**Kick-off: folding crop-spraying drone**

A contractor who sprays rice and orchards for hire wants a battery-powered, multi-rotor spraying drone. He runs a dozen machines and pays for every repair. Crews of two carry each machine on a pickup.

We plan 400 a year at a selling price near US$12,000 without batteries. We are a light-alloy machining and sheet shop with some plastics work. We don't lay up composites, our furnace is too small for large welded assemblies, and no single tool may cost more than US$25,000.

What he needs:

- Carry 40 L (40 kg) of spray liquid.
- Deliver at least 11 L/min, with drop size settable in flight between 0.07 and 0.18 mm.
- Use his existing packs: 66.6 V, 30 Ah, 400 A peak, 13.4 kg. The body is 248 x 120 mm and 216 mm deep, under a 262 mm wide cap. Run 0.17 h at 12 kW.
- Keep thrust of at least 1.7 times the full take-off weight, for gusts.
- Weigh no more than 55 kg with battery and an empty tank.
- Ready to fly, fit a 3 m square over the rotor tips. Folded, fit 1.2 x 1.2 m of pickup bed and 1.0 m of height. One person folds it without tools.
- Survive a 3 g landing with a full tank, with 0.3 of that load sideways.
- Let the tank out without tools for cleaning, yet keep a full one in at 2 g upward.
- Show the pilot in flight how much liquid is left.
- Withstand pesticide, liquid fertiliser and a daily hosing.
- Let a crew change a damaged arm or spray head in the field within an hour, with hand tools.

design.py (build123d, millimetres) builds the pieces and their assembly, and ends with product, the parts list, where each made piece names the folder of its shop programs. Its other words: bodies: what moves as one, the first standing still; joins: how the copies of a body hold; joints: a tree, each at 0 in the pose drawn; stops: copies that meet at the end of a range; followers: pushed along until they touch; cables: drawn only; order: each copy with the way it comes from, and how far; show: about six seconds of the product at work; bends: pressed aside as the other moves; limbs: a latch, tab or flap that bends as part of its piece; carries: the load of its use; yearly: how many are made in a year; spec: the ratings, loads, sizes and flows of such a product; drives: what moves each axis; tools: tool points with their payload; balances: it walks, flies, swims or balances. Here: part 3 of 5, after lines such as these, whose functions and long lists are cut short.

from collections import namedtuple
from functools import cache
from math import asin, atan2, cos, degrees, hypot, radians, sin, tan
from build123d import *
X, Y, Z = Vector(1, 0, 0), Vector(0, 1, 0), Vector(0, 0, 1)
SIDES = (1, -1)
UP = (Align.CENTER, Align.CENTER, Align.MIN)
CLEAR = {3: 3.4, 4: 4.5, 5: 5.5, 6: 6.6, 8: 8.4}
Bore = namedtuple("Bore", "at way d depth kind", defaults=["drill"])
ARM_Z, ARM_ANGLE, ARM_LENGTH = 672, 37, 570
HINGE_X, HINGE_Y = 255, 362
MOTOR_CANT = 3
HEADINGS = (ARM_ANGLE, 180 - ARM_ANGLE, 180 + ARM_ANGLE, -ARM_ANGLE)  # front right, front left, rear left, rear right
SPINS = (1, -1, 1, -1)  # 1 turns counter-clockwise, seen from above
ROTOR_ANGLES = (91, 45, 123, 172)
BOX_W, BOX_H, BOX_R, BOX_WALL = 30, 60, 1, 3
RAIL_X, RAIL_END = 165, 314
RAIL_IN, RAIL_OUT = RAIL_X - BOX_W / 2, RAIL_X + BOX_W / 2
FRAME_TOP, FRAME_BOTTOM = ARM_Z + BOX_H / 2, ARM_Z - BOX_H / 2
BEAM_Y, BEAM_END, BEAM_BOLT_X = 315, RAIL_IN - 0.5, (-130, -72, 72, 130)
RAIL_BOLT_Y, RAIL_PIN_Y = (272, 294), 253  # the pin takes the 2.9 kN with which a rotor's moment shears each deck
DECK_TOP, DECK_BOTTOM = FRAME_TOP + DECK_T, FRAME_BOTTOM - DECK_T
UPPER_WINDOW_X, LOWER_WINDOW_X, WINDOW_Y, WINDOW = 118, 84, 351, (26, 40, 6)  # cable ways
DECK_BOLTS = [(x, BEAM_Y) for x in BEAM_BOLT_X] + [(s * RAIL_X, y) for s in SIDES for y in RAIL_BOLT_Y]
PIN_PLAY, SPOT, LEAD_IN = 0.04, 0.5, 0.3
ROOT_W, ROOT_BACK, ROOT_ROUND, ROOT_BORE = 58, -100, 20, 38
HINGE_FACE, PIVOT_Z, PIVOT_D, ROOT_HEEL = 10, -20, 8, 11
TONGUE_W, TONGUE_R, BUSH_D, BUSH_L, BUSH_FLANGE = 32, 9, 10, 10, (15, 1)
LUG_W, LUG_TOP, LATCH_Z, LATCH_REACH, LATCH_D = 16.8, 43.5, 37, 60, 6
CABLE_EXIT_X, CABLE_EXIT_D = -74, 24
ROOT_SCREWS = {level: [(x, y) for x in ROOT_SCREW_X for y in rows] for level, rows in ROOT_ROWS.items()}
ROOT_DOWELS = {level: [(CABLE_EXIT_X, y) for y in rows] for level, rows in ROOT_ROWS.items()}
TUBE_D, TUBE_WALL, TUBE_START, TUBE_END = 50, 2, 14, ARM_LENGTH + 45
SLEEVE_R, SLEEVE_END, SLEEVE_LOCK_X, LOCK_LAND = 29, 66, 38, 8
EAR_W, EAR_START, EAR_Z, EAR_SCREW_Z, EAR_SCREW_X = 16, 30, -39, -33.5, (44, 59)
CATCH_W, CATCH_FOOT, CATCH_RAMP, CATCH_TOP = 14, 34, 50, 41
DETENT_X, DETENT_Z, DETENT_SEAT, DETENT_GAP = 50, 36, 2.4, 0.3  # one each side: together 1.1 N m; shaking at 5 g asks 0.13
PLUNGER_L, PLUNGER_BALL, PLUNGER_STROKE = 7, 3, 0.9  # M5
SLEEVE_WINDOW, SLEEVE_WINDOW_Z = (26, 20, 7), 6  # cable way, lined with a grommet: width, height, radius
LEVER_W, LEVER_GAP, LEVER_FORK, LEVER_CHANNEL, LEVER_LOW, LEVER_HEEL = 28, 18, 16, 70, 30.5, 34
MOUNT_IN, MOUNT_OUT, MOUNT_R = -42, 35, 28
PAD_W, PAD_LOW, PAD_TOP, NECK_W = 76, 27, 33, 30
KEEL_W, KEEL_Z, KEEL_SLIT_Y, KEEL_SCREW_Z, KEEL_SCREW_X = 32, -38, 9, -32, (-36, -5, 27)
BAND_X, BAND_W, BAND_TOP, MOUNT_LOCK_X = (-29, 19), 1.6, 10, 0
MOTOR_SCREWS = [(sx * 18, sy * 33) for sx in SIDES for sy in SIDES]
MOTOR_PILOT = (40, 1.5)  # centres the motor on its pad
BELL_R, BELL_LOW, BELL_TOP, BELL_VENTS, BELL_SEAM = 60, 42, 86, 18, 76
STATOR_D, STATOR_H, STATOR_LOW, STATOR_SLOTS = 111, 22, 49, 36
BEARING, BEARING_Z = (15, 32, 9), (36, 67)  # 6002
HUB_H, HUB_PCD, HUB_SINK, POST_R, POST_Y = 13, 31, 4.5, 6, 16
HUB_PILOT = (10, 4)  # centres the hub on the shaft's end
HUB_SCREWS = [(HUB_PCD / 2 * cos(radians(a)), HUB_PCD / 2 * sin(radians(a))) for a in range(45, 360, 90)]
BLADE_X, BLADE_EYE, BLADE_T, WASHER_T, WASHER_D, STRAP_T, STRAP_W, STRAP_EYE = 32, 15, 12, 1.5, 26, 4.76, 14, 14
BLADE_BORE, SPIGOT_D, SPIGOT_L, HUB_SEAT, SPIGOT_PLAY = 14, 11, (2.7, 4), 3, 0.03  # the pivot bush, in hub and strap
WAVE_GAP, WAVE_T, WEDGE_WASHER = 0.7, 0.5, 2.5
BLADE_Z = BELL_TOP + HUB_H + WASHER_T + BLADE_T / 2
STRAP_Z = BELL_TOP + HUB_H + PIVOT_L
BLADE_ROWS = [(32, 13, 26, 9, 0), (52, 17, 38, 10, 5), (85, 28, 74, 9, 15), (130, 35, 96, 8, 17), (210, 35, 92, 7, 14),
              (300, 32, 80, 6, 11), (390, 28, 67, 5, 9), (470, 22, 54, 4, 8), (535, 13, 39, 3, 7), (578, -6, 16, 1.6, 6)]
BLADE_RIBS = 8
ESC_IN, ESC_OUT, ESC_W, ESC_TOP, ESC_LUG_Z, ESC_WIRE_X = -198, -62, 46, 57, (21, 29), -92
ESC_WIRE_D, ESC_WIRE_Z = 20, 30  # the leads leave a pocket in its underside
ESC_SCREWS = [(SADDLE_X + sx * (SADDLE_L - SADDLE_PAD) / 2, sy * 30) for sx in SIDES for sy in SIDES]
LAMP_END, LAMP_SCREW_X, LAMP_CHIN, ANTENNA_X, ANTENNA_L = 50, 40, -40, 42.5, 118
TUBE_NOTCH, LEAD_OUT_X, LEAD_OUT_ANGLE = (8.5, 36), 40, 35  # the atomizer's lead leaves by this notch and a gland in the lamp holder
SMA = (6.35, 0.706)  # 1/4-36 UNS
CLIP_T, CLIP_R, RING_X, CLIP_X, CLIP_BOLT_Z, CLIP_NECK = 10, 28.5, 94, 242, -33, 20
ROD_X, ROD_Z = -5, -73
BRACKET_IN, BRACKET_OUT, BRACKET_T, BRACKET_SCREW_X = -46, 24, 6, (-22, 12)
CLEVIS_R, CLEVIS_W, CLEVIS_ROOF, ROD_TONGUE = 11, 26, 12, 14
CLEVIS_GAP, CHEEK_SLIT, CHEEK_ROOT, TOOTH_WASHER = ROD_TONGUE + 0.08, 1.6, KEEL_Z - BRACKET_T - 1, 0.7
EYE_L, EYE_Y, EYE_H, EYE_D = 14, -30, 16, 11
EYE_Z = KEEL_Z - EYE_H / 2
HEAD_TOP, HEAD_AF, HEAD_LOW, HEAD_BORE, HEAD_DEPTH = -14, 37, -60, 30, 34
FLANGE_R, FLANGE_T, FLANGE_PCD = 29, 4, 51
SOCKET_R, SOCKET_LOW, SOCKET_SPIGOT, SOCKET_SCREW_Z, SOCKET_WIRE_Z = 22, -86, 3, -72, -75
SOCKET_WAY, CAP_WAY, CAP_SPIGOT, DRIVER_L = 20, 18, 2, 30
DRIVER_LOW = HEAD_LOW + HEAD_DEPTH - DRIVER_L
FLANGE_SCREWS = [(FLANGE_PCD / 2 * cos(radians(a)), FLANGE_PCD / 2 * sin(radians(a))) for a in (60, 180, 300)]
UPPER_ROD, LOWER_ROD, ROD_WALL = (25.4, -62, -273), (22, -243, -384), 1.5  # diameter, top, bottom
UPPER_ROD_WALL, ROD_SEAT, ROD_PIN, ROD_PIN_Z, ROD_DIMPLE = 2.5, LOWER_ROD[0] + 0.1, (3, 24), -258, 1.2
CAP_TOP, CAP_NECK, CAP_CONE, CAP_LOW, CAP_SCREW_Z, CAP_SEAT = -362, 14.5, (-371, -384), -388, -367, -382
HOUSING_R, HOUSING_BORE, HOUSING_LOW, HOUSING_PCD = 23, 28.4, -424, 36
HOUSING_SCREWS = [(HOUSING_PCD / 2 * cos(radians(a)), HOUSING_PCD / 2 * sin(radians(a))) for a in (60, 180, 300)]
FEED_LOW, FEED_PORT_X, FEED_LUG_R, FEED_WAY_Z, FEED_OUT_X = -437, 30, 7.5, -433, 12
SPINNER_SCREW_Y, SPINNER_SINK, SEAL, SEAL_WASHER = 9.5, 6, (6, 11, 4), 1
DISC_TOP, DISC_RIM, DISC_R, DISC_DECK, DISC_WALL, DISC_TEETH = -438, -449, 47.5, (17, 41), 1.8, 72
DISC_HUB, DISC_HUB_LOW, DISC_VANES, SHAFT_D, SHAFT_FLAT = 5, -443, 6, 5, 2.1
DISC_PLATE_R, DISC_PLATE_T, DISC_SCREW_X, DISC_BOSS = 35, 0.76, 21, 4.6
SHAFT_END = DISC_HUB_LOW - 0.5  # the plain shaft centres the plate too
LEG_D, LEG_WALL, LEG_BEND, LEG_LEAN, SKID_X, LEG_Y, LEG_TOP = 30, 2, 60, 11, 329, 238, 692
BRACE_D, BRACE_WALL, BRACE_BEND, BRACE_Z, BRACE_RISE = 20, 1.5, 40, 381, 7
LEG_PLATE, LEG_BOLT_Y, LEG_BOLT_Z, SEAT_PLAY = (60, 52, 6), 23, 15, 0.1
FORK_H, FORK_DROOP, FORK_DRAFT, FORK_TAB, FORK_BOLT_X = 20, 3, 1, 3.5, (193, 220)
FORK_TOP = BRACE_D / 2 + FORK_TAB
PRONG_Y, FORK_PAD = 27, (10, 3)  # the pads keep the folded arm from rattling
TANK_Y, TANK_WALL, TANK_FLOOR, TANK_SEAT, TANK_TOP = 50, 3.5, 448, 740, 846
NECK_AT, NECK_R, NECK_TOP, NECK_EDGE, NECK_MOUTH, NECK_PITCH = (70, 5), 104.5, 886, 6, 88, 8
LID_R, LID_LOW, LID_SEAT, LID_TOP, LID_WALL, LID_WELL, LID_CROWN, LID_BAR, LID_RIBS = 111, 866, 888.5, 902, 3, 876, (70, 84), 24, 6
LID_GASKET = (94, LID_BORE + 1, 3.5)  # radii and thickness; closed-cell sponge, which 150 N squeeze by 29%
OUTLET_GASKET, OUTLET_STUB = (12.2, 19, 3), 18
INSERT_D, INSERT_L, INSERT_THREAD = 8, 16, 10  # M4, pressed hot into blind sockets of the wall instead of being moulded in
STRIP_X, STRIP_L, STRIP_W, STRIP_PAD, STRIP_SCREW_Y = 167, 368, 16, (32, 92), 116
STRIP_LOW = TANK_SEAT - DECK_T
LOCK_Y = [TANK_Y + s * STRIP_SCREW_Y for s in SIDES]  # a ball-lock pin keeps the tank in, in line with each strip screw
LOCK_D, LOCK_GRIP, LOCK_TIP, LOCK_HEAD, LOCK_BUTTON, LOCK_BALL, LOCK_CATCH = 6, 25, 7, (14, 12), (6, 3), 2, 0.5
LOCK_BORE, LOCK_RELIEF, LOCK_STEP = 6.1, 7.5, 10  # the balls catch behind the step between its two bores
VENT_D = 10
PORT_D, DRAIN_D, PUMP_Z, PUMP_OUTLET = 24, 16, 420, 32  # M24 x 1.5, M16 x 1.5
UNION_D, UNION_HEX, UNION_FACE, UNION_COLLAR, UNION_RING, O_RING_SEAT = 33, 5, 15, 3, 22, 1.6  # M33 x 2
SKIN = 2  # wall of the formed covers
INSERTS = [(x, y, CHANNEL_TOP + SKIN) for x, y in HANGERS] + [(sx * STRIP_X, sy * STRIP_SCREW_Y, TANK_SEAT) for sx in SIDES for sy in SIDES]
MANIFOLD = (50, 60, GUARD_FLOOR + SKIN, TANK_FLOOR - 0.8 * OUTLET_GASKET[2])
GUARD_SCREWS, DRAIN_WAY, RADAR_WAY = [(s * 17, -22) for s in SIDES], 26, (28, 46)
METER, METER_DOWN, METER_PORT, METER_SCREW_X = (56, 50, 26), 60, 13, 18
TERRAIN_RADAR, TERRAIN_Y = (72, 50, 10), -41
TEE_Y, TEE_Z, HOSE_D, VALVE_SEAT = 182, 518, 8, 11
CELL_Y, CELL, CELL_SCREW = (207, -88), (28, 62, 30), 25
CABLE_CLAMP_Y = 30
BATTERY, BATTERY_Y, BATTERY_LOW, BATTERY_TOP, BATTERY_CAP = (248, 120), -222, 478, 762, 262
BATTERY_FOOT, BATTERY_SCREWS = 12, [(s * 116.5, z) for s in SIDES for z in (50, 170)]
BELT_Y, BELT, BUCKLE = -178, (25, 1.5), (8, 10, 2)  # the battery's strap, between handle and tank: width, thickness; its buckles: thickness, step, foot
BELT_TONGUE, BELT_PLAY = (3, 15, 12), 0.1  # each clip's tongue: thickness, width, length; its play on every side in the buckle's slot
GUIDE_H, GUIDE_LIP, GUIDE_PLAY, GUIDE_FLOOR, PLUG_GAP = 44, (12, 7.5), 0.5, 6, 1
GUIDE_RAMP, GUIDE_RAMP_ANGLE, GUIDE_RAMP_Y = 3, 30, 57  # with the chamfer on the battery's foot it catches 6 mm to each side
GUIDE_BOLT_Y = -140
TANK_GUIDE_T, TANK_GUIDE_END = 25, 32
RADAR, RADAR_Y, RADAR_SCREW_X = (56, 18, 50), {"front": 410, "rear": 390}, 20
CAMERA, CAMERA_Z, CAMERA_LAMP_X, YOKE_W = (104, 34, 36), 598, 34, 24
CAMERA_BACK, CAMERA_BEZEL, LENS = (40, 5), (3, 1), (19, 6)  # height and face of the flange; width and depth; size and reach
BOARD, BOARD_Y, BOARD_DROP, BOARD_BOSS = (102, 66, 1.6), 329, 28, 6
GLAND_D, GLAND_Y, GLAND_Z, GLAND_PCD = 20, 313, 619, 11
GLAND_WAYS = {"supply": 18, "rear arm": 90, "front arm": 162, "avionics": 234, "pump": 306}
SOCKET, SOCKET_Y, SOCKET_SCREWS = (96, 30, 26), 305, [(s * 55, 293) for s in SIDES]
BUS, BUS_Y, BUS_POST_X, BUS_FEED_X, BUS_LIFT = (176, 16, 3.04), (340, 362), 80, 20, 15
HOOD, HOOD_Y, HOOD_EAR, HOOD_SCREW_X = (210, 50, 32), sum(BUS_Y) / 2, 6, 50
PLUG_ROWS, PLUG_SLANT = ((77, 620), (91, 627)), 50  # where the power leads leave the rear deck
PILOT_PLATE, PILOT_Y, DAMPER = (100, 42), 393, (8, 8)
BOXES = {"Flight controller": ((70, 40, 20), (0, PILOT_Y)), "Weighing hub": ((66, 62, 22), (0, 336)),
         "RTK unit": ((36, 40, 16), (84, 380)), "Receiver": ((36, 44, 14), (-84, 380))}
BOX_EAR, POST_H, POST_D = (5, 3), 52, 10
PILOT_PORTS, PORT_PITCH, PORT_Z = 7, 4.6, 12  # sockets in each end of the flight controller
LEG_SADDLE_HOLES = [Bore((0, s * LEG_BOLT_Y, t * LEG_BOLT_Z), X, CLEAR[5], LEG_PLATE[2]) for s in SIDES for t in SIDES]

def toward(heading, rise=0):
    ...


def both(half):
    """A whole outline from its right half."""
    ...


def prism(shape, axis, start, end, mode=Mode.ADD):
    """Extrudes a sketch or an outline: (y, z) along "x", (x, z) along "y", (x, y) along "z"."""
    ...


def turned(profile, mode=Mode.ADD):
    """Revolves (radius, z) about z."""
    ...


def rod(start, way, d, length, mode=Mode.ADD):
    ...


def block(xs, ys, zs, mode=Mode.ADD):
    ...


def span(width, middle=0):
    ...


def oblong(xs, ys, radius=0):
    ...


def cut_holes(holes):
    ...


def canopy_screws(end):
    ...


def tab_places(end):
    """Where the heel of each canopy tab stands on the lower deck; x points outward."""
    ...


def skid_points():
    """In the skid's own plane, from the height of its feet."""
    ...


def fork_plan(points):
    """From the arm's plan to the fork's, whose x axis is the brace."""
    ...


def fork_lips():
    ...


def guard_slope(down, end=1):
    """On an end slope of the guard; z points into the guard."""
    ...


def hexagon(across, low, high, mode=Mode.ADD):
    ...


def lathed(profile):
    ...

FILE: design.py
def make_spring_pin(d, length):
    """ISO 8752, as it sits in its hole."""
    r, wall, lead = d / 2 + 0.02, round(0.19 * d, 1), d / 8
    with BuildPart() as spring_pin:
        turned([(r - wall, 0), (r - wall / 3, 0), (r, lead), (r, length - lead), (r - wall / 3, length), (r - wall, length)])
        block((0, d), span(d / 10), (0, length), Mode.SUBTRACT)
    return spring_pin.part


def make_plunger_body():
    with BuildPart() as body:
        rod((0, 0, 0), -Z, 5, PLUNGER_L)
        rod((0, 0, 0), -Z, PLUNGER_BALL + 0.06, PLUNGER_BALL, Mode.SUBTRACT)
        hexagon(2.5, -PLUNGER_L, 1.5 - PLUNGER_L, Mode.SUBTRACT)
    return body.part


def make_plunger_ball():
    with BuildPart() as ball:
        with Locations((0, 0, PLUNGER_STROKE - PLUNGER_BALL / 2)):
            Sphere(PLUNGER_BALL / 2)
    return ball.part


def make_tank_pin():
    """A ball-lock pin, from the face of its head. Its button frees the two balls."""
    r, tip, (head, top), (button, proud) = (LOCK_D - PIN_PLAY) / 2, -LOCK_GRIP - LOCK_TIP, LOCK_HEAD, LOCK_BUTTON
    with BuildPart() as lock_pin:
        turned([(0, tip), (r, tip, 1), (r, 0), (head / 2, 0), (head / 2, 2), (head / 2 - 3, top / 2, 4), (head / 2, top - 2), (head / 2, top, 1),
                (button / 2, top), (button / 2, top + proud, 1), (0, top + proud)])
        with Locations(*[(s * (LOCK_D / 2 + LOCK_CATCH - LOCK_BALL / 2), 0, -LOCK_GRIP - LOCK_BALL / 2) for s in SIDES]):
            Sphere(LOCK_BALL / 2)
    return lock_pin.part


def make_window_grommet(window, wall):
    """Its flange lies on z = 0, its lip behind the wall."""
    width, length, corner = window
    with BuildPart() as grommet:
        for more, low, high, mode in ((2.5, 0, 1.5, Mode.ADD), (0, -wall, 0, Mode.ADD), (0.6, -wall - 1, -wall, Mode.ADD), (-1.2, -wall - 1, 1.5, Mode.SUBTRACT)):
            prism(oblong(span(width + 2 * more), span(length + 2 * more), corner + more), "z", low, high, mode)
    return grommet.part


def make_tube_grommet():
    """Its flange lies on the tube's crown, its lip catches under the sides of the hole."""
    r = ESC_WIRE_D / 2
    return lathed([(r - 1.5, -6), (r - 0.3, -6), (r + 0.6, -4.7), (r + 0.05, -4.7), (r + 0.05, 0), (r + 1.5, 0), (r + 1.5, 2, 1), (r - 1.5, 2, 1)])


def make_case_gland():
    """A split grommet that grips five leads."""
    r = GLAND_D / 2
    with BuildPart() as gland:
        turned([(0, -SKIN - 2), (r - 0.3, -SKIN - 2), (r + 1.2, -SKIN), (r + 0.6, -SKIN), (r + 0.6, 0), (r + 2, 0), (r + 2, 3, 1), (0, 3)])
        for angle in GLAND_WAYS.values():
            rod(toward(angle) * GLAND_PCD / 2 + Z * 3, -Z, 4, 5 + SKIN, Mode.SUBTRACT)
    return gland.part


def make_root_grommet():
    r = CABLE_EXIT_D / 2
    ribs = [p for z in (-14, -10, -6) for p in ((r - 0.2, z - 1), (r + 0.2, z), (r - 0.2, z + 1))]
    return lathed([(r - 1.7, -16), (r - 0.2, -16), *ribs, (r - 0.2, 0), (r + 3, 0), (r + 3, 2, 1), (r - 1.7, 2, 1.5)])


def make_cable_bush():
    """Its barb catches inside the rod."""
    return lathed([(2.1, -13), (3.8, -13), (4.4, -11.7), (4.05, -11.7), (4.05, 0), (5.5, 0), (5, 1.5), (2.1, 1.5)])


def make_eye_bush():
    r, bore = EYE_D / 2, HOSE_D / 2 + 0.3
    return lathed([(bore, -EYE_L - 1.5), (r - 0.3, -EYE_L - 1.5), (r + 0.4, -EYE_L), (r, -EYE_L), (r, 0), (r + 1.5, 0), (r + 1, 1.5), (bore, 1.5)])


def make_leg_plug():
    r = LEG_D / 2 - LEG_WALL + 0.04
    ribs = [p for z in (-10, -6.5, -3) for p in ((r - 0.6, z - 2), (r, z - 1), (r, z), (r - 0.6, z))]
    return lathed([(r - 2, -12), *ribs, (r - 0.6, 0), (LEG_D / 2, 0), (LEG_D / 2, 3, 2), (0, 3), (0, 0), (r - 2, 0)])


def spacer(d, height, thread, stud, depth):
    """A pillar with a stud below and a tapped hole above."""
    return lathed([(0, -stud), (thread / 2, -stud), (thread / 2, 0), (d / 2, 0), (d / 2, height), (thread / 2, height), (thread / 2, height - depth), (0, height - depth)])


def make_o_ring(d):
    with BuildPart() as seal:
        Torus(d / 2 + 1, 1)
    return seal.part


def make_tank_insert():
    return lathed([(2, 0), (INSERT_D / 2 + 0.04, 0), (INSERT_D / 2 + 0.04, INSERT_L - SPOT, 3), (0, INSERT_L - SPOT), (0, INSERT_THREAD), (2, INSERT_THREAD)])


def make_union_nipple():
    """One O-ring seals it to the manifold, one in its end face to the pump."""
    groove, floor = (UNION_RING / 2 - 0.4, UNION_RING / 2 + 2.4), UNION_FACE - O_RING_SEAT
    with BuildPart() as nipple:
        hexagon(36, 0, UNION_HEX)
        rod((0, 0, 0), -Z, PORT_D, 12)
        rod((0, 0, 0), Z, UNION_D, UNION_FACE)
        turned(oblong((PORT_D / 2, PORT_D / 2 + 2.7), (0, O_RING_SEAT)), Mode.SUBTRACT)
        turned(oblong(groove, (floor, UNION_FACE)), Mode.SUBTRACT)
        rod((0, 0, UNION_FACE), -Z, 14, 2 * UNION_FACE, Mode.SUBTRACT)
    return nipple.part


# ======================================================================== Bought units
def make_arm_tube(spin):
    """Carbon tube; the holes for the lock screws set the motor's cant."""
    with BuildPart() as tube:
        rod((TUBE_START, 0, 0), X, TUBE_D, TUBE_END - TUBE_START)
        rod((TUBE_START, 0, 0), X, TUBE_D - 2 * TUBE_WALL, TUBE_END, Mode.SUBTRACT)
        for side in SIDES:
            rod((SLEEVE_LOCK_X, 0, 0), toward(90, -spin * MOTOR_CANT) * side, 4.1, TUBE_D, Mode.SUBTRACT)
            rod((ARM_LENGTH + MOUNT_LOCK_X, 0, 0), Y * side, 4.1, TUBE_D, Mode.SUBTRACT)
            rod((ARM_LENGTH + LAMP_SCREW_X, 0, 0), Y * side, 3.1, TUBE_D, Mode.SUBTRACT)
        rod((ARM_LENGTH + ESC_WIRE_X, 0, 0), Z, ESC_WIRE_D, TUBE_D, Mode.SUBTRACT)
        prism(oblong(span(2 * TUBE_NOTCH[0], TUBE_END), span(TUBE_NOTCH[1]), 3), "z", -TUBE_D / 2, 0, Mode.SUBTRACT)
    return tube.part


def make_motor_base():
    _, outside, width = BEARING
    low, high = BEARING_Z
    with BuildPart() as base:
        turned([(outside / 2, PAD_TOP), (44, PAD_TOP), (52, BELL_LOW - 1), (21, BELL_LOW - 1), (21, high + width), (outside / 2, high + width),
                (outside / 2, high), (14, high), (14, low + width), (outside / 2, low + width)])
        with Locations((0, 0, PAD_TOP)), PolarLocations(50, BELL_VENTS):
            Box(14, 9, 11, mode=Mode.SUBTRACT)
        turned(oblong((outside / 2, MOTOR_PILOT[0] / 2 - 0.05), (PAD_TOP - MOTOR_PILOT[1] + LEAD_IN, PAD_TOP)))
        cut_holes([Bore((x, y, PAD_TOP), Z, 4, 8) for x, y in MOTOR_SCREWS])
    return base.part


def make_motor_stator():
    with BuildPart() as stator:
        with BuildSketch(Plane.XY.offset(STATOR_LOW)):
            Circle(STATOR_D / 2)
            Circle(21, mode=Mode.SUBTRACT)
            with PolarLocations(STATOR_D / 2, STATOR_SLOTS):
                Rectangle(4, 2.5, mode=Mode.SUBTRACT)
            with PolarLocations(30, 8):
                Circle(6.5, mode=Mode.SUBTRACT)
        extrude(amount=STATOR_H)
        turned(oblong((39, 52), (STATOR_LOW - 4, STATOR_LOW + STATOR_H + 4), 3))  # the windings
    return stator.part


def make_motor_bell():
    """The can with its magnets, the vented cover and the shaft."""
    shaft, low, high = BEARING[0] / 2, BEARING_Z[0], BEARING_Z[1] + BEARING[2]
    magnets = STATOR_D / 2 + 0.5
    with BuildPart() as bell:
        turned([(0, low - 2), (9.5, low - 2), (9.5, low), (shaft, low), (shaft, high), (10, high), (10, high + 1), (20, high + 1), (20, BELL_TOP - 3),
                (BELL_R - 2, BELL_TOP - 3), (BELL_R - 2, STATOR_LOW + STATOR_H), (magnets, STATOR_LOW + STATOR_H), (magnets, STATOR_LOW),
                (BELL_R - 2, STATOR_LOW), (BELL_R - 2, BELL_LOW), (BELL_R - 1, BELL_LOW), (BELL_R, BELL_LOW + 3), (BELL_R, BELL_TOP - 1.5),
                (BELL_R - 2, BELL_TOP), (0, BELL_TOP)])
        vent = prism(oblong(span(15), span(5.5, BELL_TOP - 6), 2), "x", BELL_R - 4, BELL_R + 1, Mode.PRIVATE)
        with PolarLocations(0, BELL_VENTS):
            add(vent, mode=Mode.SUBTRACT)
        turned(oblong((BELL_R - SPOT, BELL_R), span(0.6, BELL_SEAM)), Mode.SUBTRACT)
        rod((0, 0, BELL_TOP), Z, HUB_PILOT[0] - 0.04, HUB_PILOT[1] - SPOT)
        cut_holes([Bore((x, y, BELL_TOP), -Z, 4, 9) for x, y in HUB_SCREWS])
    return bell.part


def make_blade(spin):
    """Half of a 48 x 17.5 inch folding propeller, with fine ribs along its back."""
    def section(x, lead, chord, thick, angle):
        def point(f, face, rib=0):
            half = thick * (1.48 * f ** 0.5 - 0.63 * f - 1.76 * f ** 2 + 1.42 * f ** 3 - 0.51 * f ** 4) + 0.3 * f
            y, z = lead - chord * f, face * half + rib + (angle > 0) * 0.12 * chord * f * (1 - f)
            return x, spin * y, z + y * tan(radians(angle))

        steps = 2 * BLADE_RIBS + 2
        back = [point(k / steps, 1, k % 2 * chord / 300) for k in range(steps, 1, -1)]
        return back + [point(0.04, 1), point(0, 0)] + [point(f, -1) for f in (0.04, 0.15, 0.4, 0.7, 1)]

    with BuildPart() as blade:
        faces = []
        for row in BLADE_ROWS:
            points = section(*row)
            faces.append(Face(Wire([Edge.make_spline([Vector(p) for p in points], parameters=list(range(len(points)))), Edge.make_line(points[-1], points[0])])))
        loft(faces)
        rod((0, 0, -BLADE_T / 2), Z, 2 * BLADE_EYE, BLADE_T)
        block((0, BLADE_ROWS[0][0] + 5), span(2 * BLADE_EYE), span(BLADE_T))
        rod((0, 0, -BLADE_T / 2), Z, BLADE_BORE + 0.03, BLADE_T, Mode.SUBTRACT)
    return blade.part


def make_speed_controller():
    with BuildPart() as esc:
        prism(both([(ESC_W / 2, ESC_LUG_Z[0]), (ESC_W / 2, ESC_TOP - 9), (ESC_W / 2 - 7, ESC_TOP)]), "x", ESC_IN, ESC_OUT)
        for x, y in ESC_SCREWS:
            prism(oblong(span(12, x), span(16, y * 0.9), 3), "z", *ESC_LUG_Z)
        for k in range(8):
            block(span(3.5, ESC_IN + 9 + 7 * k), span(ESC_W), (ESC_TOP - 7, ESC_TOP), Mode.SUBTRACT)
        for k in range(-2, 3):
            block((ESC_IN + 66, ESC_OUT - 30), span(3, 6 * k), (ESC_TOP - 4, ESC_TOP), Mode.SUBTRACT)
        for x in (ESC_OUT - 24, ESC_OUT - 12):
            prism(oblong(span(8, x), span(ESC_W + 6), 3), "z", ESC_TOP - 20, ESC_TOP - 5)
        rod((ESC_IN, 0, 0), X, TUBE_D, ESC_OUT - ESC_IN, Mode.SUBTRACT)
        rod((ESC_WIRE_X, 0, 0), Z, ESC_WIRE_D + 4, ESC_WIRE_Z, Mode.SUBTRACT)
        cut_holes([Bore((x, y, ESC_LUG_Z[0]), Z, CLEAR[4], 8) for x, y in ESC_SCREWS])
    return esc.part


def lead_out(side):
    return toward(90 * side, LEAD_OUT_ANGLE - 90)


def make_lamp_holder():
    with BuildPart() as holder:
        rod((MOUNT_OUT, 0, 0), X, 2 * MOUNT_R, LAMP_END - MOUNT_OUT)
        prism(oblong(span(24), (LAMP_CHIN, 0), 4), "x", MOUNT_OUT, LAMP_END)
        rod((MOUNT_OUT, 0, 0), X, TUBE_D + 0.05, TUBE_END - ARM_LENGTH - MOUNT_OUT, Mode.SUBTRACT)
        cut_holes([Bore((LAMP_SCREW_X, -MOUNT_R, 0), Y, 3, 2 * MOUNT_R), Bore((ANTENNA_X, 0, LAMP_CHIN), Z, SMA[0], 8),
                   Bore((ANTENNA_X, 0, 0), -Z, 3, -LAMP_CHIN)] + [Bore((LEAD_OUT_X, 0, 0), lead_out(s), 4.2, MOUNT_R + 1) for s in SIDES])
    return holder.part


def make_lamp_lens():
    """Stands on z = 0, chin toward -y."""
    with BuildPart() as lens:
        turned([(0, 0), (MOUNT_R, 0), (MOUNT_R - 1, 5), (21, 7), (18, 21, 5), (0, 23)])
        prism(oblong(span(24), (LAMP_CHIN, 0), 4), "z", 0, 6)
        with Locations((0, 0, 15)), PolarLocations(21.5, 10):
            Cylinder(2.5, 14, mode=Mode.SUBTRACT)
    return lens.part


def make_link_antenna():
    return lathed([(0, 6), (SMA[0] / 2, 6), (SMA[0] / 2, 0), (6.5, 0), (6.5, -25), (4.5, -ANTENNA_L, 2), (0, -ANTENNA_L)])


def make_rtk_antenna():
    return lathed([(0, -6), (2, -6), (2, 0), (11, 0), (10, 44, 4), (0, 44)])


def make_atomizer_driver():
    with BuildPart() as driver:
        Cylinder(HEAD_BORE / 2 - 0.2, DRIVER_L, align=UP)
        chamfer(driver.edges().filter_by(GeomType.CIRCLE), 1)
    return driver.part


def make_atomizer_stator():
    """The can with its windings and two ball bearings; its face is z = 0."""
    with BuildPart() as motor:
        turned([(3.02, 0), (14, 0), (14, 31), (0, 31), (0, 29.1), (3.02, 29.1), (3.02, 25), (7.4, 25), (7.4, 6), (3.02, 6)])
        cut_holes([Bore((0, s * SPINNER_SCREW_Y, 0), Z, 3, 5.5) for s in SIDES])
    return motor.part


def make_atomizer_rotor():
    shoulder, hub = DISC_TOP - HOUSING_LOW, SHAFT_END - HOUSING_LOW
    with BuildPart() as rotor:
        turned([(0, hub - 7), (2, hub - 7), (2, hub), (SHAFT_D / 2, hub), (SHAFT_D / 2, shoulder), (3, shoulder), (3, 6.05), (7, 6.05),
                (7, 24.95), (3, 24.95), (3, 29), (0, 29)])
        block((SHAFT_FLAT, SHAFT_D), span(SHAFT_D), (hub, shoulder), Mode.SUBTRACT)
    return rotor.part


def make_drip_valve():
    """Opens at 0.3 bar: the full tank stands 0.07 bar above it, the pumps give 2."""
    with BuildPart() as valve:
        hexagon(12, 0, 13)
        turned([(0, -6), (3, -6), (3, 0), (6, 0), (6, 22), (5, 22), (5, 24), (6.5, 24), (6.5, 26), (0, 26)])
        turned([(0, -6), (1.75, -6), (1.75, VALVE_SEAT), (HOSE_D / 2, VALVE_SEAT), (HOSE_D / 2, 26), (0, 26)], Mode.SUBTRACT)
    return valve.part


def make_hose_tee():
    with BuildPart() as tee:
        for way in (X, -X, -Y):
            rod((0, 0, 0), way, 14 if way.X else 13, 18)
            rod(way * 18, way, 11, 2)
            rod(way * 20, way, 14, 2)
        rod(X * -22, X, HOSE_D + 0.1, 44, Mode.SUBTRACT)
        rod((0, 0, 0), -Y, HOSE_D, 22, Mode.SUBTRACT)
    return tee.part


def make_pump_body():
    """Collar, volute and finned motor along z; the outlet points to +y. Its union nut draws it on without turning it."""
    neck = UNION_FACE + UNION_COLLAR
    fins = [p for z in range(50, 82, 4) for p in ((19, z), (22, z), (22, z + 2), (19, z + 2))]
    with BuildPart() as pump:
        turned([(0, UNION_FACE), (15, UNION_FACE), (15, neck), (12, neck), (12, 22), (22, 22), (24, 24), (24, 44), (19, 44)]
               + fins + [(19, 84), (23, 84), (23, 94, 4), (0, 94)])
        rod((0, 0, PUMP_OUTLET), Y, 14, 36)
        turned([(0, 0), (7, 0), (7, 26), (20, 26), (20, 38), (3.02, 38), (3.02, 50), (10.5, 50), (10.5, 80), (3.02, 80), (3.02, 86.1), (0, 86.1)], Mode.SUBTRACT)
        cut_holes([Bore((0, 36, PUMP_OUTLET), -Y, 6, 20), Bore((0, 36, PUMP_OUTLET), -Y, HOSE_D, 10)])
    return pump.part


def make_union_nut():
    low, lip = UNION_HEX + 1, UNION_FACE + UNION_COLLAR
    with BuildPart() as nut:
        turned([(UNION_D / 2, low), (22, low), (22, lip + 3), (12.3, lip + 3), (12.3, lip), (UNION_D / 2, lip)])
        with Locations((0, 0, low + 1)), PolarLocations(22, 12):
            Box(3, 3, 12, align=UP)
    return nut.part


def make_pump_impeller():
    with BuildPart() as impeller:
        turned([(0, 35), (18, 35), (18, 37), (3, 37), (3, 50.05), (10, 50.05), (10, 79.95), (3, 79.95), (3, 86), (0, 86)])
        with Locations((0, 0, 31)), PolarLocations(12, 6):
            Box(11, 1.5, 8)
    return impeller.part


def make_outlet_strainer():
    with BuildPart() as strainer:
        turned([(8, -OUTLET_STUB), (PORT_D / 2, -OUTLET_STUB), (PORT_D / 2, 0), (22, 0), (22, 4), (18, 4), (17, 22), (0, 22), (0, 20), (15, 20), (15, 4), (8, 4)])
        hexagon(17, 22, 30)  # for a socket on a long extension
        with Locations((0, 0, 11)), PolarLocations(17, 12):
            Box(8, 4, 14, mode=Mode.SUBTRACT)
    return strainer.part


def make_filler_strainer():
    r = NECK_MOUTH - 0.5
    with BuildPart() as strainer:
        turned([(0, -80), (r - 10, -80), (r, 0), (r + 3, 0), (r + 3, 2.1), (r - 1.5, 2.1), (r - 11.3, -78.5), (0, -78.5)])
        with Locations((0, 0, -80)), GridLocations(10, 0, 10, 1):
            Box(5, 100, 6, mode=Mode.SUBTRACT)
    return strainer.part


def make_drain_plug():
    """Turned by hand from below, between the guard's fins."""
    r = DRAIN_D / 2
    with BuildPart() as plug:
        turned([(0, -12), (r, -12), (r, O_RING_SEAT), (r + 2.7, O_RING_SEAT), (r + 2.7, 0), (r + 4, 0), (r + 4, 4), (0, 4)])
        prism(both([(r + 3, 4), (r + 6, 14, 3)]), "y", *span(5))
    return plug.part


def make_lid_vent():
    r = VENT_D / 2
    return lathed([(r - 2, -5), (r - 0.2, -5), (r + 0.5, -LID_WALL), (r, -LID_WALL), (r, 0), (r + 2.5, 0), (r + 1.5, 2), (r - 2, 2)])


def make_flow_meter():
    length, width, height = METER
    with BuildPart() as meter:
        prism(oblong(span(length), span(width), 4), "z", 0, height)
        for side in SIDES:
            rod((-length / 2 - 10, side * METER_PORT, height / 2), X, 14, length + 20)
            rod((-length / 2 - 10, side * METER_PORT, height / 2), X, HOSE_D, length + 20, Mode.SUBTRACT)
        cut_holes([Bore((s * METER_SCREW_X, 0, 0), Z, 4, 8) for s in SIDES])
    return meter.part


def make_terrain_radar():
    length, width, height = TERRAIN_RADAR
    with BuildPart() as radar:
        prism(oblong(span(length), span(width, TERRAIN_Y), 6), "z", -height, 0)
        chamfer(radar.edges().group_by(Axis.Z)[0], 2)
        cut_holes([Bore((x, y, -height), Z, *size) for x, y in GUARD_SCREWS for size in ((CLEAR[4], height), (7.6, 4))])
    return radar.part


def make_obstacle_radar():
    length, width, height = RADAR
    with BuildPart() as radar:
        prism(oblong(span(length), (0, height), 3), "y", *span(width))
        chamfer(radar.edges().group_by(Axis.Y)[-1], 2)
        cut_holes([Bore((s * RADAR_SCREW_X, 0, 0), Z, 4, 9) for s in SIDES])
    return radar.part


def make_camera():
    """A rounded front with a bezel, two lamps and a lens barrel, flanged to a square back."""
    (length, depth, height), (back, flange), (rim, sunk), (lens, reach) = CAMERA, CAMERA_BACK, CAMERA_BEZEL, LENS
    face, corner = depth / 2, height / 2 - 1
    with BuildPart() as camera:
        prism(oblong(span(length), span(height), corner), "y", flange, face)
        fillet(camera.edges().group_by(Axis.Y)[-1], rim / 2)
        for inset, start, end in ((0, -face, flange - 2.5), (SPOT, -face, flange), (0, flange - 2, flange)):
            prism(oblong(span(length - 2 * inset), span(back - 2 * inset), 3), "y", start, end)
        prism(oblong(span(length - 2 * rim), span(height - 2 * rim), corner - rim), "y", face - sunk, face, Mode.SUBTRACT)
        rod((0, 0, 0), Y, lens, face + reach)
        cut_holes([Bore((s * CAMERA_LAMP_X, face, 0), -Y, 20, 2) for s in SIDES] + [Bore((0, face + reach, 0), -Y, *size) for size in ((lens - 4, 1), (lens / 2, 2))]
                  + [Bore((s * length / 2, 0, 0), -X * s, 4, 8) for s in SIDES])
    return camera.part


def make_case_screw_head():
    with BuildPart() as head:
        turned([(0, 0), (2.25, 0), (2.25, 2.5, 0.3), (0, 2.5)])
        hexagon(2, 1.2, 2.5, Mode.SUBTRACT)
    return head.part


def make_load_cell():
    width, length, height = CELL
    with BuildPart() as cell:
        prism(oblong(span(width), span(length), 4), "z", 0, height)
        turned([(0, height), (5, height), (5, height + 2), (9, height + 2), (9, STRIP_LOW - FRAME_TOP, 1), (0, STRIP_LOW - FRAME_TOP)])
        for side in SIDES:
            prism(oblong(span(11), span(22, side * (CELL_SCREW + 5.5)), 5), "z", 6, height, Mode.SUBTRACT)
        cut_holes([Bore((0, s * CELL_SCREW, 0), Z, CLEAR[3], 6) for s in SIDES])
    return cell.part


def make_avionics_box(name):
    """A cased module with two ears and round sockets."""
    (length, width, height), _ = BOXES[name]
    reach, t = BOX_EAR
    with BuildPart() as case:
        prism(oblong(span(length), span(width), 4), "z", 0, height)
        chamfer(case.edges().group_by(Axis.Z)[-1], 1.5)
        prism(oblong(span(length + 4 * reach - 2), span(10), 4), "z", 0, t)
        rod((0, -width / 2, height / 2), -Y, 9, 3)
        if name == "Weighing hub":
            for sx in SIDES:
                for sy in SIDES:
                    rod((sx * length / 2, sy * 15, height / 2), X * sx, 9, 8)
        if name == "Flight controller":
            cut_holes([Bore((s * length / 2, (n - PILOT_PORTS // 2) * PORT_PITCH, PORT_Z), -X * s, 4, 1) for s in SIDES for n in range(PILOT_PORTS)])
        cut_holes([Bore((s * (length / 2 + reach), 0, 0), Z, CLEAR[3], t) for s in SIDES])
    return case.part

def make_battery():
    """Its cap hangs on the guides, and its plug overhangs toward -y."""
    (length, width), top, shoulder = BATTERY, BATTERY_TOP - BATTERY_LOW, ARM_Z + GUIDE_H / 2 - BATTERY_LOW
    plug_y, plug_z = -SOCKET_Y - BATTERY_Y, DECK_TOP + SOCKET[2] - BATTERY_LOW
    with BuildPart() as battery:
        prism(oblong(span(length), span(width), 5), "z", 0, BATTERY_FOOT - 1)
        chamfer(battery.edges().group_by(Axis.Z)[0], GUIDE_RAMP)
        prism(oblong(span(length - 2), span(width - 2), 4), "z", BATTERY_FOOT - 1, BATTERY_FOOT)  # the seam over its foot
        prism(oblong(span(length), span(width), 5), "z", BATTERY_FOOT, shoulder)
        prism(oblong(span(BATTERY_CAP), span(width), 5), "z", shoulder, top)
        chamfer(battery.edges().group_by(Axis.Z)[-1], 3)
        for side in SIDES:
            with Locations(*[(x, side * width / 2, 110) for x in (*range(-95, 96, 19), -44, 44, -110, 110)]):
                Box(3.5, 6, 196, mode=Mode.SUBTRACT)
            for x, z in BATTERY_SCREWS:
                rod((x, side * width / 2, z), -Y * side, 4.6, 2, Mode.SUBTRACT)
                rod((x, side * (width / 2 - 2), z), Y * side, 3.6, 1.2)
            block(span(3, side * length / 2), span(64), (20, shoulder - 10), Mode.SUBTRACT)
            block(span(16, side * BATTERY_CAP / 2), span(70), (top - 32, top - 20), Mode.SUBTRACT)
            prism([(side * 70, top - 1), (side * 84, top + 9, 3), (side * 110, top + 9, 3), (side * 121, top - 1)], "y", *span(56))
        with BuildSketch(Plane.XZ):
            with BuildLine():
                ThreePointArc((-88, top + 1), (0, top + 27), (88, top + 1))
                ThreePointArc((-88, top - 4), (0, top + 22), (88, top - 4))
                for side in SIDES:
                    Line((side * 88, top - 4), (side * 88, top + 1))
            make_face()
        extrude(amount=12, both=True)
        prism(oblong(span(110), (plug_y - 17, 0), 6), "z", plug_z + PLUG_GAP, top - 4)
        block(span(70.2), span(10.2, plug_y), (plug_z, plug_z + 15), Mode.SUBTRACT)
        prism(both([(32, top - 4), (27, top + 4, 2)]), "y", -width / 2, -22)  # the panel with the power button
        rod((0, -38, top), Z, 16, 5)
    return battery.part


def make_battery_strap():
    """Lies on the battery's cap; the clip at each end plugs into a buckle on the rail."""
    (width, t), (thick, step, _) = BELT, BUCKLE
    x, drop = BATTERY_CAP / 2 + SPOT, BATTERY_TOP - FRAME_TOP
    with BuildPart() as belt:
        prism(both([(x, 0), (RAIL_OUT, step - drop), (RAIL_OUT, -drop), (RAIL_OUT + thick, -drop), (RAIL_OUT + thick, step - drop),
                    (RAIL_OUT + 1.4 * t, step - drop), (x + 0.4 * t, t)]), "y", *span(width))
        tongue, wide, deep = BELT_TONGUE
        for side in SIDES:
            block(span(tongue, side * (RAIL_OUT + thick / 2)), span(wide), (-drop - deep, -drop))
    return belt.part


def make_strap_buckle():
    """Its foot is screwed to the rail's outer face, x = 0."""
    thick, step, foot = BUCKLE
    with BuildPart() as buckle:
        prism([(0, -step), (foot, -step), (foot, step), (thick, step), (thick, BOX_H / 2), (0, BOX_H / 2)], "y", *span(BELT[0]))
        tongue, wide, deep = BELT_TONGUE
        block(span(tongue + 2 * BELT_PLAY, thick / 2), span(wide + 2 * BELT_PLAY), (BOX_H / 2 - deep - 1, BOX_H / 2), Mode.SUBTRACT)
        cut_holes([Bore((0, 0, 0), X, CLEAR[3], foot)])
    return buckle.part


def make_battery_socket():
    length, width, height = SOCKET
    with BuildPart() as socket:
        prism(oblong(span(length), span(width, SOCKET_Y), 3), "z", 0, height)
        prism(oblong(span(2 * SOCKET_SCREWS[0][0] + 12), span(12, SOCKET_SCREWS[0][1]), 3), "z", 0, 5)
        prism(oblong(span(2 * BUS_FEED_X + 16), (SOCKET_Y, BUS_Y[1] + 8), 3), "z", 0, 7)
        with Locations((0, SOCKET_Y, height)), GridLocations(7.5, 0, 10, 1):
            Box(2.5, 10, 14, align=UP)
        for side, y in zip(SIDES, BUS_Y):
            rod((side * BUS_FEED_X, y, 0), Z, 14, BUS_LIFT)
            rod((side * BUS_FEED_X, y, BUS_LIFT), -Z, 5, 10, Mode.SUBTRACT)
        cut_holes([Bore((x, y, 0), Z, CLEAR[3], 5) for x, y in SOCKET_SCREWS])
    return socket.part


def make_cable_lug():
    with BuildPart() as lug:
        prism(oblong((-6, 14), span(12), 3), "z", 0, 1.5)
        prism(oblong(span(15), (0, 10), 4), "x", 10, 22)
        rod((0, 0, 0), Z, 5.3, 1.5, Mode.SUBTRACT)
    return lug.part


def make_cable_clamp():
    with BuildPart() as clamp:
        prism(oblong(span(12), (-6, 16), 2), "z", -3, 0)
        prism(oblong(span(30), (-24, 0), 5), "y", 8, 18)
        prism(oblong(span(25), (-21.5, -3), 3), "y", 8, 18, Mode.SUBTRACT)
        rod((0, 0, 0), -Z, CLEAR[3], 3, Mode.SUBTRACT)
    return clamp.part


def make_cable_tie(d):
    """Round a rod and the hose beside it."""
    hose = UPPER_ROD[0] / 2 + HOSE_D / 2
    turn = 90 - degrees(asin((d - HOSE_D) / 2 / hose))
    with BuildPart() as tie:
        for band, mode in ((1, Mode.ADD), (0, Mode.SUBTRACT)):
            a, b = toward(turn) * (d / 2 + band), X * hose + toward(turn) * (HOSE_D / 2 + band)
            with BuildSketch():
                with BuildLine():
                    ThreePointArc(a, (-d / 2 - band, 0), (a.X, -a.Y))
                    ThreePointArc(b, (hose + HOSE_D / 2 + band, 0), (b.X, -b.Y))
                    mirror(Line(a, b), Plane.XZ)
                make_face()
            extrude(amount=2.5, mode=mode)
        block((-d / 2 - 4, -d / 2 - 0.5), span(4.5), span(4.5, 1.25))
    return tie.part


def inline_plug(wire, d, length):
    """A mated pair of round plugs on its lead."""
    return lathed([(wire / 2, -length / 2), (0.35 * d, -length / 2), (0.42 * d, -length / 6), (d / 2, -length / 6), (d / 2, length / 6),
                   (0.42 * d, length / 6), (0.35 * d, length / 2), (wire / 2, length / 2)])


# ======================================================================== Where each copy stands
def at(x, y, z, way=Z, x_dir=None):
    """A place whose z axis points along way."""
    return Plane((x, y, z), x_dir=x_dir or (Y if abs(way.X) > 0.9 else X), z_dir=way).location


def midway(start, end):
    return Plane((Vector(start) + Vector(end)) / 2, z_dir=Vector(end) - Vector(start)).location


def on_prong(side, prong):
    """Where the folded arm meets a prong's inner face; z points into the prong."""
    x, y = fork_plan([(-PIVOT_Z, prong * (PRONG_Y + FORK_H / 2 * tan(radians(FORK_DRAFT))))])[0]
    return at(side * x, y, FORK_TOP - FORK_H / 2, toward(90 + side * (ARM_ANGLE + 90 * prong - 90), FORK_DRAFT), toward(90 + side * (ARM_ANGLE - 90)))


def each(frames, *places):
    return [frame * place for frame in frames for place in places]


ARMS = [Location((sx * HINGE_X, sy * HINGE_Y, ARM_Z), (0, 0, h)) for (sx, sy), h in zip(((1, 1), (-1, 1), (-1, -1), (1, -1)), HEADINGS)]
TUBES = [arm * Rot(spin * MOTOR_CANT, 0, 0) for arm, spin in zip(ARMS, SPINS)]
MOTORS = each(TUBES, Pos(ARM_LENGTH, 0, 0))
ROTORS = [motor * Rot(0, 0, angle) for motor, angle in zip(MOTORS, ROTOR_ANGLES)]
BLADES = each(ROTORS, *[Rot(0, 0, a) * Pos(BLADE_X, 0, BLADE_Z) for a in (0, 180)])
RODS = each(MOTORS, Pos(ROD_X, 0, ROD_Z))
FRONT, REAR = ENDS = [Rot(0, 0, 0), Rot(0, 0, 180)]
NAMED_ENDS = list(zip(("front", "rear"), ENDS))
SKIDS = each(ENDS, Location((SKID_X, 0, LEG_D / 2), (0, -LEG_LEAN, 0)))
LEG_SADDLES = [Location((s * RAIL_OUT, e * LEG_Y, ARM_Z), (0, 0, 90 - 90 * s)) for e in SIDES for s in SIDES]
LEG_BOLTS = [hole.at[1:] for hole in LEG_SADDLE_HOLES]
GUIDE_BOLTS = [Location((s * RAIL_OUT, GUIDE_BOLT_Y, ARM_Z + t * LEG_BOLT_Z), (0, 0, 90 - 90 * s)) for s in SIDES for t in SIDES]
FORKS = each(ENDS, Location((0, LEG_Y, BRACE_Z), (-FORK_DROOP, 0, 0)))
FORK_BOLTS = each(FORKS, *[Pos(s * x, 0, 0) for s in SIDES for x in FORK_BOLT_X])
DETENTS = each(ARMS, *[at(DETENT_X, s * (CATCH_W / 2 + DETENT_GAP), DETENT_Z, -Y * s) for s in SIDES])
TANK = Pos(0, TANK_Y, 0)
NECK = TANK * Pos(*NECK_AT)
PUMPS = [TANK * at(s * MANIFOLD[0] / 2, 0, PUMP_Z, X * s, Z * -s) for s in SIDES]
FLOW_METER = TANK * guard_slope(METER_DOWN).offset(SKIN).location
DRAIN = TANK * at(0, 0, MANIFOLD[2], -Z)
STRIPS = [TANK * turn * Pos(STRIP_X, 0, STRIP_LOW) for turn in ENDS]
LOCKS = [at(s * RAIL_OUT, y, ARM_Z, X * s) for s in SIDES for y in LOCK_Y]
CELLS = [Pos(s * RAIL_X, y, FRAME_TOP) for y in CELL_Y for s in SIDES]
BUCKLES = [Location((s * RAIL_OUT, BELT_Y, ARM_Z), (0, 0, 90 - 90 * s)) for s in SIDES]
YOKES = [turn * Pos(0, RADAR_Y[end], DECK_BOTTOM) for end, turn in NAMED_ENDS]
CAMERAS = each(YOKES, Pos(0, 0, CAMERA_Z - DECK_BOTTOM))
TABS = {end: each([turn], *tab_places(end)) for end, turn in NAMED_ENDS}
CANOPY_SCREWS = [turn * p.location for end, turn in NAMED_ENDS for p in canopy_screws(end)]
POWER_BOARD = REAR * Pos(0, BOARD_Y, DECK_BOTTOM - BOARD_DROP)
BOARD_CASE, BUS_HOOD = REAR * at(0, BOARD_Y, DECK_BOTTOM, -Z), REAR * Pos(0, HOOD_Y, DECK_TOP)
BUS_BARS = [REAR * Location((0, y, DECK_TOP + BUS_LIFT), (0, 0, a)) for y, a in zip(BUS_Y, (0, 180))]
LUGS = each(BUS_BARS, Pos(BUS_POST_X, 0, BUS[2]), Location((-BUS_POST_X, 0, BUS[2]), (0, 0, 180)))
PILOT = Pos(0, PILOT_Y, DECK_TOP + DAMPER[1])
ACROSS_TUBE = Plane.YZ.location
POWER_PLUGS = [[REAR * at(s * x, y, z, toward(90 - 90 * s, -PLUG_SLANT), Y) * Pos(0, 0, 32) for s in SIDES for x, z in PLUG_ROWS] for y in BUS_Y]
ROD_PLUG_AT, ROD_PLUG_WAY = Vector(70, 0, -46), toward(180, -54)
# The stretches of lead that carry the plugs which free the tank
PUMP_LEAD = [(138, -198, 556), (16, -198, 540)]
METER_LEAD = [(-LOWER_WINDOW_X, 358, 606), (-16, 270, 536)]
RADAR_LEAD = [(-LOWER_WINDOW_X, 335, 590), (-LOWER_WINDOW_X, 335, 510)]
SPREADER_LEAD = [(-112, 392, 560), (-112, 392, 520)]
FUSE_LEAD = [(110, 386, 688), (46, 386, 688)]  # at the open edge of the rear decks
FEED_LEADS = [[(82, y, 621), (142, y, 621)] for y in (316, 300)]  # to the rear and the front atomizers

PLACES = {
    "Skid": SKIDS,
    "Cross brace": each(ENDS, Location((0, LEG_Y, BRACE_Z), (BRACE_RISE, 0, 0))),
    "Leg saddle": LEG_SADDLES,
    "Leg plug": each(SKIDS, Pos(skid_points()[0]), Pos(skid_points()[-1])),
    "Right fork": FORKS,
    "Left fork": FORKS,
    "Fork pad": each(FORKS, *[on_prong(side, prong) for side in SIDES for prong in SIDES]),
    "Fork lip": each(FORKS, *[Pos(side * x, y, FORK_TOP - FORK_H) for side in SIDES for x, y in fork_lips()]),
    "Fork sleeve": each(FORK_BOLTS, Pos(0, 0, -FORK_TOP)),
    "Fork bolt": each(FORK_BOLTS, Pos(0, 0, FORK_TOP)),
    "Fork nut": each(FORK_BOLTS, at(0, 0, -FORK_TOP, -Z)),
    "Side rail": [Location((s * RAIL_X, 0, ARM_Z), (0, 90 - 90 * s, 0)) for s in SIDES],
    "Lock bush": LOCKS,
    "Leg sleeve": each(LEG_SADDLES, *[at(-BOX_WALL, y, z, -X) for y, z in LEG_BOLTS]) + each(GUIDE_BOLTS, at(-BOX_WALL, 0, 0, -X)),
    "Battery guide": [Location((s * RAIL_IN, BATTERY_Y, ARM_Z), (0, 90 - 90 * s, 0)) for s in SIDES],
    "Tank guide": [Location((s * (RAIL_IN - TANK_GUIDE_T / 2), LEG_Y, ARM_Z), (0, 90 - 90 * s, 0)) for s in SIDES],
    "Leg bolt": each(LEG_SADDLES, *[at(-GUIDE_FLOOR - BOX_W, y, z, -X) for y, z in LEG_BOLTS]),
    "Leg nut": each(LEG_SADDLES, *[at(LEG_PLATE[2], y, z, X, Z) for y, z in LEG_BOLTS]),
    "Guide bolt": each(GUIDE_BOLTS, at(-GUIDE_FLOOR - BOX_W, 0, 0, -X)),
    "Guide nut": each(GUIDE_BOLTS, at(0, 0, 0, X, Z)),
    "End beam": each(ENDS, Pos(0, BEAM_Y, ARM_Z)),
    "Front lower deck": [FRONT * Pos(0, 0, DECK_BOTTOM)],
    "Rear lower deck": [REAR * Pos(0, 0, DECK_BOTTOM)],
    "Front upper deck": [FRONT * Pos(0, 0, FRAME_TOP)],
    "Rear upper deck": [REAR * Pos(0, 0, FRAME_TOP)],
    "Window grommet": each(ENDS, *[at(s * x, WINDOW_Y, z, up) for x, z, up in ((UPPER_WINDOW_X, DECK_TOP, Z), (LOWER_WINDOW_X, DECK_BOTTOM, -Z)) for s in SIDES]),
    "Deck sleeve": each(ENDS, *[at(x, y, FRAME_BOTTOM) for x, y in DECK_BOLTS]),
    "Deck bolt": each(ENDS, *[at(x, y, DECK_TOP) for x, y in DECK_BOLTS]),
    "Deck nut": each(ENDS, *[at(x, y, DECK_BOTTOM, -Z) for x, y in DECK_BOLTS]),
    "Arm root": ARMS,
    "Top dowel": each(ARMS, *[at(x, y, DECK_TOP - ARM_Z, -Z) for x, y in ROOT_DOWELS["upper"]]),
    "Bottom dowel": each(ARMS, *[at(x, y, DECK_BOTTOM - ARM_Z) for x, y in ROOT_DOWELS["lower"]]),
    "Rail pin": each(ENDS, *[at(s * RAIL_X, RAIL_PIN_Y, z, inward) for z, inward in ((DECK_TOP, -Z), (DECK_BOTTOM, Z)) for s in SIDES]),
    "Root grommet": each(ARMS, at(CABLE_EXIT_X, 0, DECK_BOTTOM - ARM_Z, -Z)),
    "Root top screw": each(ARMS, *[at(x, y, DECK_TOP - ARM_Z) for x, y in ROOT_SCREWS["upper"]]),
    "Root bottom screw": each(ARMS, *[at(x, y, DECK_BOTTOM - ARM_Z, -Z) for x, y in ROOT_SCREWS["lower"]]),
    "Arm sleeve": ARMS,
    "Sleeve grommet": each(ARMS, at(TUBE_START, 0, SLEEVE_WINDOW_Z, X)),
    "Hinge bush": each(ARMS, *[at(0, s * TONGUE_W / 2, PIVOT_Z, Y * s) for s in SIDES]),
    "Hinge pin": [arm * at(0, -s * ROOT_W / 2, PIVOT_Z, Y * -s) for arm, s in zip(ARMS, SPINS)],
    "Hinge pin screw": [arm * at(0, s * (ROOT_W / 2 + 0.1), PIVOT_Z, Y * s) for arm, s in zip(ARMS, SPINS)],
    "Plunger body": DETENTS,
    "Plunger ball": DETENTS,
    "Latch lever": ARMS,
    "Latch pin": [arm * at(x, -s * LEVER_W / 2, LATCH_Z, Y * -s) for arm, s in zip(ARMS, SPINS) for x in (0, LATCH_REACH)],
    "Latch pin screw": [arm * at(x, s * (LEVER_W / 2 + 0.1), LATCH_Z, Y * s) for arm, s in zip(ARMS, SPINS) for x in (0, LATCH_REACH)],
    "Wave washer": each(ARMS, *[at(0, s * LUG_W / 2, LATCH_Z, Y * s) for s in SIDES]),
    "CCW arm tube": TUBES[0::2],
    "CW arm tube": TUBES[1::2],
    "Sleeve clamp screw": each(ARMS, *[at(x, EAR_W / 2 - SPOT, EAR_SCREW_Z, Y) for x in EAR_SCREW_X]),
    "Sleeve lock screw": each(ARMS, *[at(SLEEVE_LOCK_X, s * SLEEVE_R, 0, Y * s) for s in SIDES]),
    "Hose ring": [tube * at(RING_X + CLIP_T * (spin < 0), 0, 0, X * spin, Y * spin) for tube, spin in zip(TUBES, SPINS)],
    "Rod clip": each(TUBES, Pos(CLIP_X, 0, 0) * ACROSS_TUBE),
    "Clip bolt": each(TUBES, *[at(x + CLIP_T / 2, CLIP_NECK / 2, CLIP_BOLT_Z, Y) for x in (RING_X, CLIP_X)]),
    "Clip nut": each(TUBES, *[at(x + CLIP_T / 2, -CLIP_NECK / 2, CLIP_BOLT_Z, -Y) for x in (RING_X, CLIP_X)]),
    "Motor mount": MOTORS,
    "Mount clamp screw": each(MOTORS, *[at(x, KEEL_W / 2, KEEL_SCREW_Z, Y) for x in KEEL_SCREW_X]),
    "Mount lock screw": each(MOTORS, *[at(MOUNT_LOCK_X, s * SLEEVE_R, 0, Y * s) for s in SIDES]),
    "Motor base": MOTORS,
    "Motor stator": MOTORS,
    "Motor bearing outer ring": each(MOTORS, *[Pos(0, 0, z) for z in BEARING_Z]),
    "Motor bearing inner ring": each(ROTORS, *[Pos(0, 0, z) for z in BEARING_Z]),
    "Motor bell": ROTORS,
    "Motor screw": each(MOTORS, *[at(x, y, PAD_LOW, -Z) for x, y in MOTOR_SCREWS]),
    "Tube grommet": each(MOTORS, Pos(ESC_WIRE_X, 0, TUBE_D / 2)),
    "Speed controller": MOTORS,
    "Controller saddle": MOTORS,
    "Saddle screw": each(MOTORS, *[at(x, y, ESC_LUG_Z[1]) for x, y in ESC_SCREWS]),
    "Lamp holder": MOTORS,
    "Red lens": each(MOTORS[:2], Pos(LAMP_END, 0, 0) * ACROSS_TUBE),
    "Green lens": each(MOTORS[2:], Pos(LAMP_END, 0, 0) * ACROSS_TUBE),
    "Lamp screw": each(MOTORS, *[at(LAMP_SCREW_X, s * MOUNT_R, 0, Y * s) for s in SIDES]),
    "Link antenna": each(MOTORS[0::2], Pos(ANTENNA_X, 0, LAMP_CHIN)),
    "Rotor hub": each(ROTORS, Pos(0, 0, BELL_TOP)),
    "Hub screw": each(ROTORS, *[at(x, y, BELL_TOP + HUB_H - HUB_SINK) for x, y in HUB_SCREWS]),
    "Pivot bush": each(BLADES, Pos(0, 0, -BLADE_T / 2 - WASHER_T)),
    "Lower blade washer": each(BLADES, Pos(0, 0, -BLADE_T / 2 - WASHER_T)),
    "CCW blade": BLADES[0:2] + BLADES[4:6],
    "CW blade": BLADES[2:4] + BLADES[6:8],
    "Upper blade washer": each(BLADES, Pos(0, 0, BLADE_T / 2)),
    "Blade spring": each(BLADES, Pos(0, 0, BLADE_T / 2 + WASHER_T)),
    "Hub strap": each(ROTORS, Pos(0, 0, STRAP_Z)),
    "Wedge washer": each(BLADES, Pos(0, 0, STRAP_Z + STRAP_T - BLADE_Z)),
    "Blade bolt": each(BLADES, Pos(0, 0, STRAP_Z + STRAP_T + WEDGE_WASHER - BLADE_Z)),
    "Rod bracket": MOTORS,
    "Bracket screw": each(MOTORS, *[at(x, 0, KEEL_Z - BRACKET_T, -Z) for x in BRACKET_SCREW_X]),
    "Eye bush": each(MOTORS, at(BRACKET_IN, EYE_Y, EYE_Z, -X)),
    "Tooth washer": each(RODS, at(0, -CLEVIS_W / 2, 0, -Y)),
    "Rod bolt": each(RODS, at(0, -CLEVIS_W / 2 - TOOTH_WASHER, 0, -Y)),
    "Clamp lever": each(RODS, at(0, CLEVIS_W / 2, 0, Y, -X)),
    "Rod head": RODS,
    "Atomizer driver": each(RODS, Pos(0, 0, DRIVER_LOW)),
    "Rod socket": RODS,
    "Flange screw": each(RODS, *[at(x, y, HEAD_LOW + FLANGE_T) for x, y in FLANGE_SCREWS]),
    "Socket set screw": each(RODS, at(ROD_DIMPLE - UPPER_ROD[0] / 2 - 10, 0, SOCKET_SCREW_Z, -X)),
    "Cable bush": each(RODS, at(SOCKET_R, 0, SOCKET_WIRE_Z, X)),
    "Upper rod": RODS,
    "Lower rod": RODS,
    "Rod pin": each(RODS, at(-ROD_PIN[1] / 2, 0, ROD_PIN_Z, X)),
    "Atomizer cap": RODS,
    "Cap set screw": each(RODS, at(-CAP_NECK, 0, CAP_SCREW_Z, -X)),
    "Atomizer housing": RODS,
    "Housing screw": each(RODS, *[at(x, y, CAP_SEAT) for x, y in HOUSING_SCREWS]),
    "Feed plate": RODS,
    "Feed plug": each(RODS, at(FEED_PORT_X + FEED_LUG_R, 0, FEED_WAY_Z, X)),
    "Drip valve": each(RODS, Pos(FEED_PORT_X, 0, HOUSING_LOW) * Rot(0, 0, 30)),
    "Shaft seal": each(RODS, Pos(0, 0, HOUSING_LOW - SEAL[2])),
    "Atomizer stator": each(RODS, Pos(0, 0, HOUSING_LOW)),
    "Atomizer rotor": each(RODS, Pos(0, 0, HOUSING_LOW)),
    "Sealing washer": each(RODS, *[at(0, s * SPINNER_SCREW_Y, FEED_LOW + SPINNER_SINK, -Z) for s in SIDES]),
    "Atomizer motor screw": each(RODS, *[at(0, s * SPINNER_SCREW_Y, FEED_LOW + SPINNER_SINK - SEAL_WASHER, -Z) for s in SIDES]),
    "Atomizer disc": RODS,
    "Disc plate": each(RODS, Pos(0, 0, DISC_HUB_LOW - DISC_PLATE_T)),
    "Disc screw": each(RODS, *[at(s * DISC_SCREW_X, 0, DISC_HUB_LOW - DISC_PLATE_T, -Z) for s in SIDES]),
    "Disc nut": each(RODS, at(0, 0, DISC_HUB_LOW - DISC_PLATE_T, -Z)),
    "Load cell": CELLS,
    "Load cell screw": each(CELLS, *[at(0, s * CELL_SCREW, 6) for s in SIDES]),
    "Cable clamp": [Pos(s * RAIL_X, CABLE_CLAMP_Y, FRAME_BOTTOM) for s in SIDES],
    "Cable clamp screw": [at(s * RAIL_X, CABLE_CLAMP_Y, FRAME_BOTTOM - 3, -Z) for s in SIDES],
    "Tank": [TANK],
    "Tank insert": [TANK * Pos(p) for p in INSERTS],
    "Seat strip": STRIPS,
    "Strip screw": each(STRIPS, *[at(0, s * STRIP_SCREW_Y, 0, -Z) for s in SIDES]),
    "Tank pin": each(LOCKS, Pos(0, 0, LOCK_GRIP - LOCK_STEP)),
    "Tank lid": [NECK],
    "Lid gasket": [NECK * Pos(0, 0, LID_SEAT - LID_GASKET[2])],
    "Lid vent": [NECK * Pos(0, 0, LID_TOP)],
    "Filler strainer": [NECK * Pos(0, 0, NECK_TOP)],
    "Outlet strainer": [TANK * Pos(0, 0, TANK_FLOOR + TANK_WALL)],
    "Outlet gasket": [TANK * Pos(0, 0, MANIFOLD[3])],
    "Manifold": [TANK],
    "Drain plug": [DRAIN],
    "Drain O-ring": [DRAIN * Pos(0, 0, O_RING_SEAT / 2)],
    "Union nipple": PUMPS,
    "Union O-ring": each(PUMPS, Pos(0, 0, UNION_FACE - O_RING_SEAT / 2)),
    "Union nut": PUMPS,
    "Pump body": PUMPS,
    "Pump impeller": PUMPS,
    "Pump O-ring": each(PUMPS, Pos(0, 0, O_RING_SEAT / 2)),
    "Pump guard": [TANK],
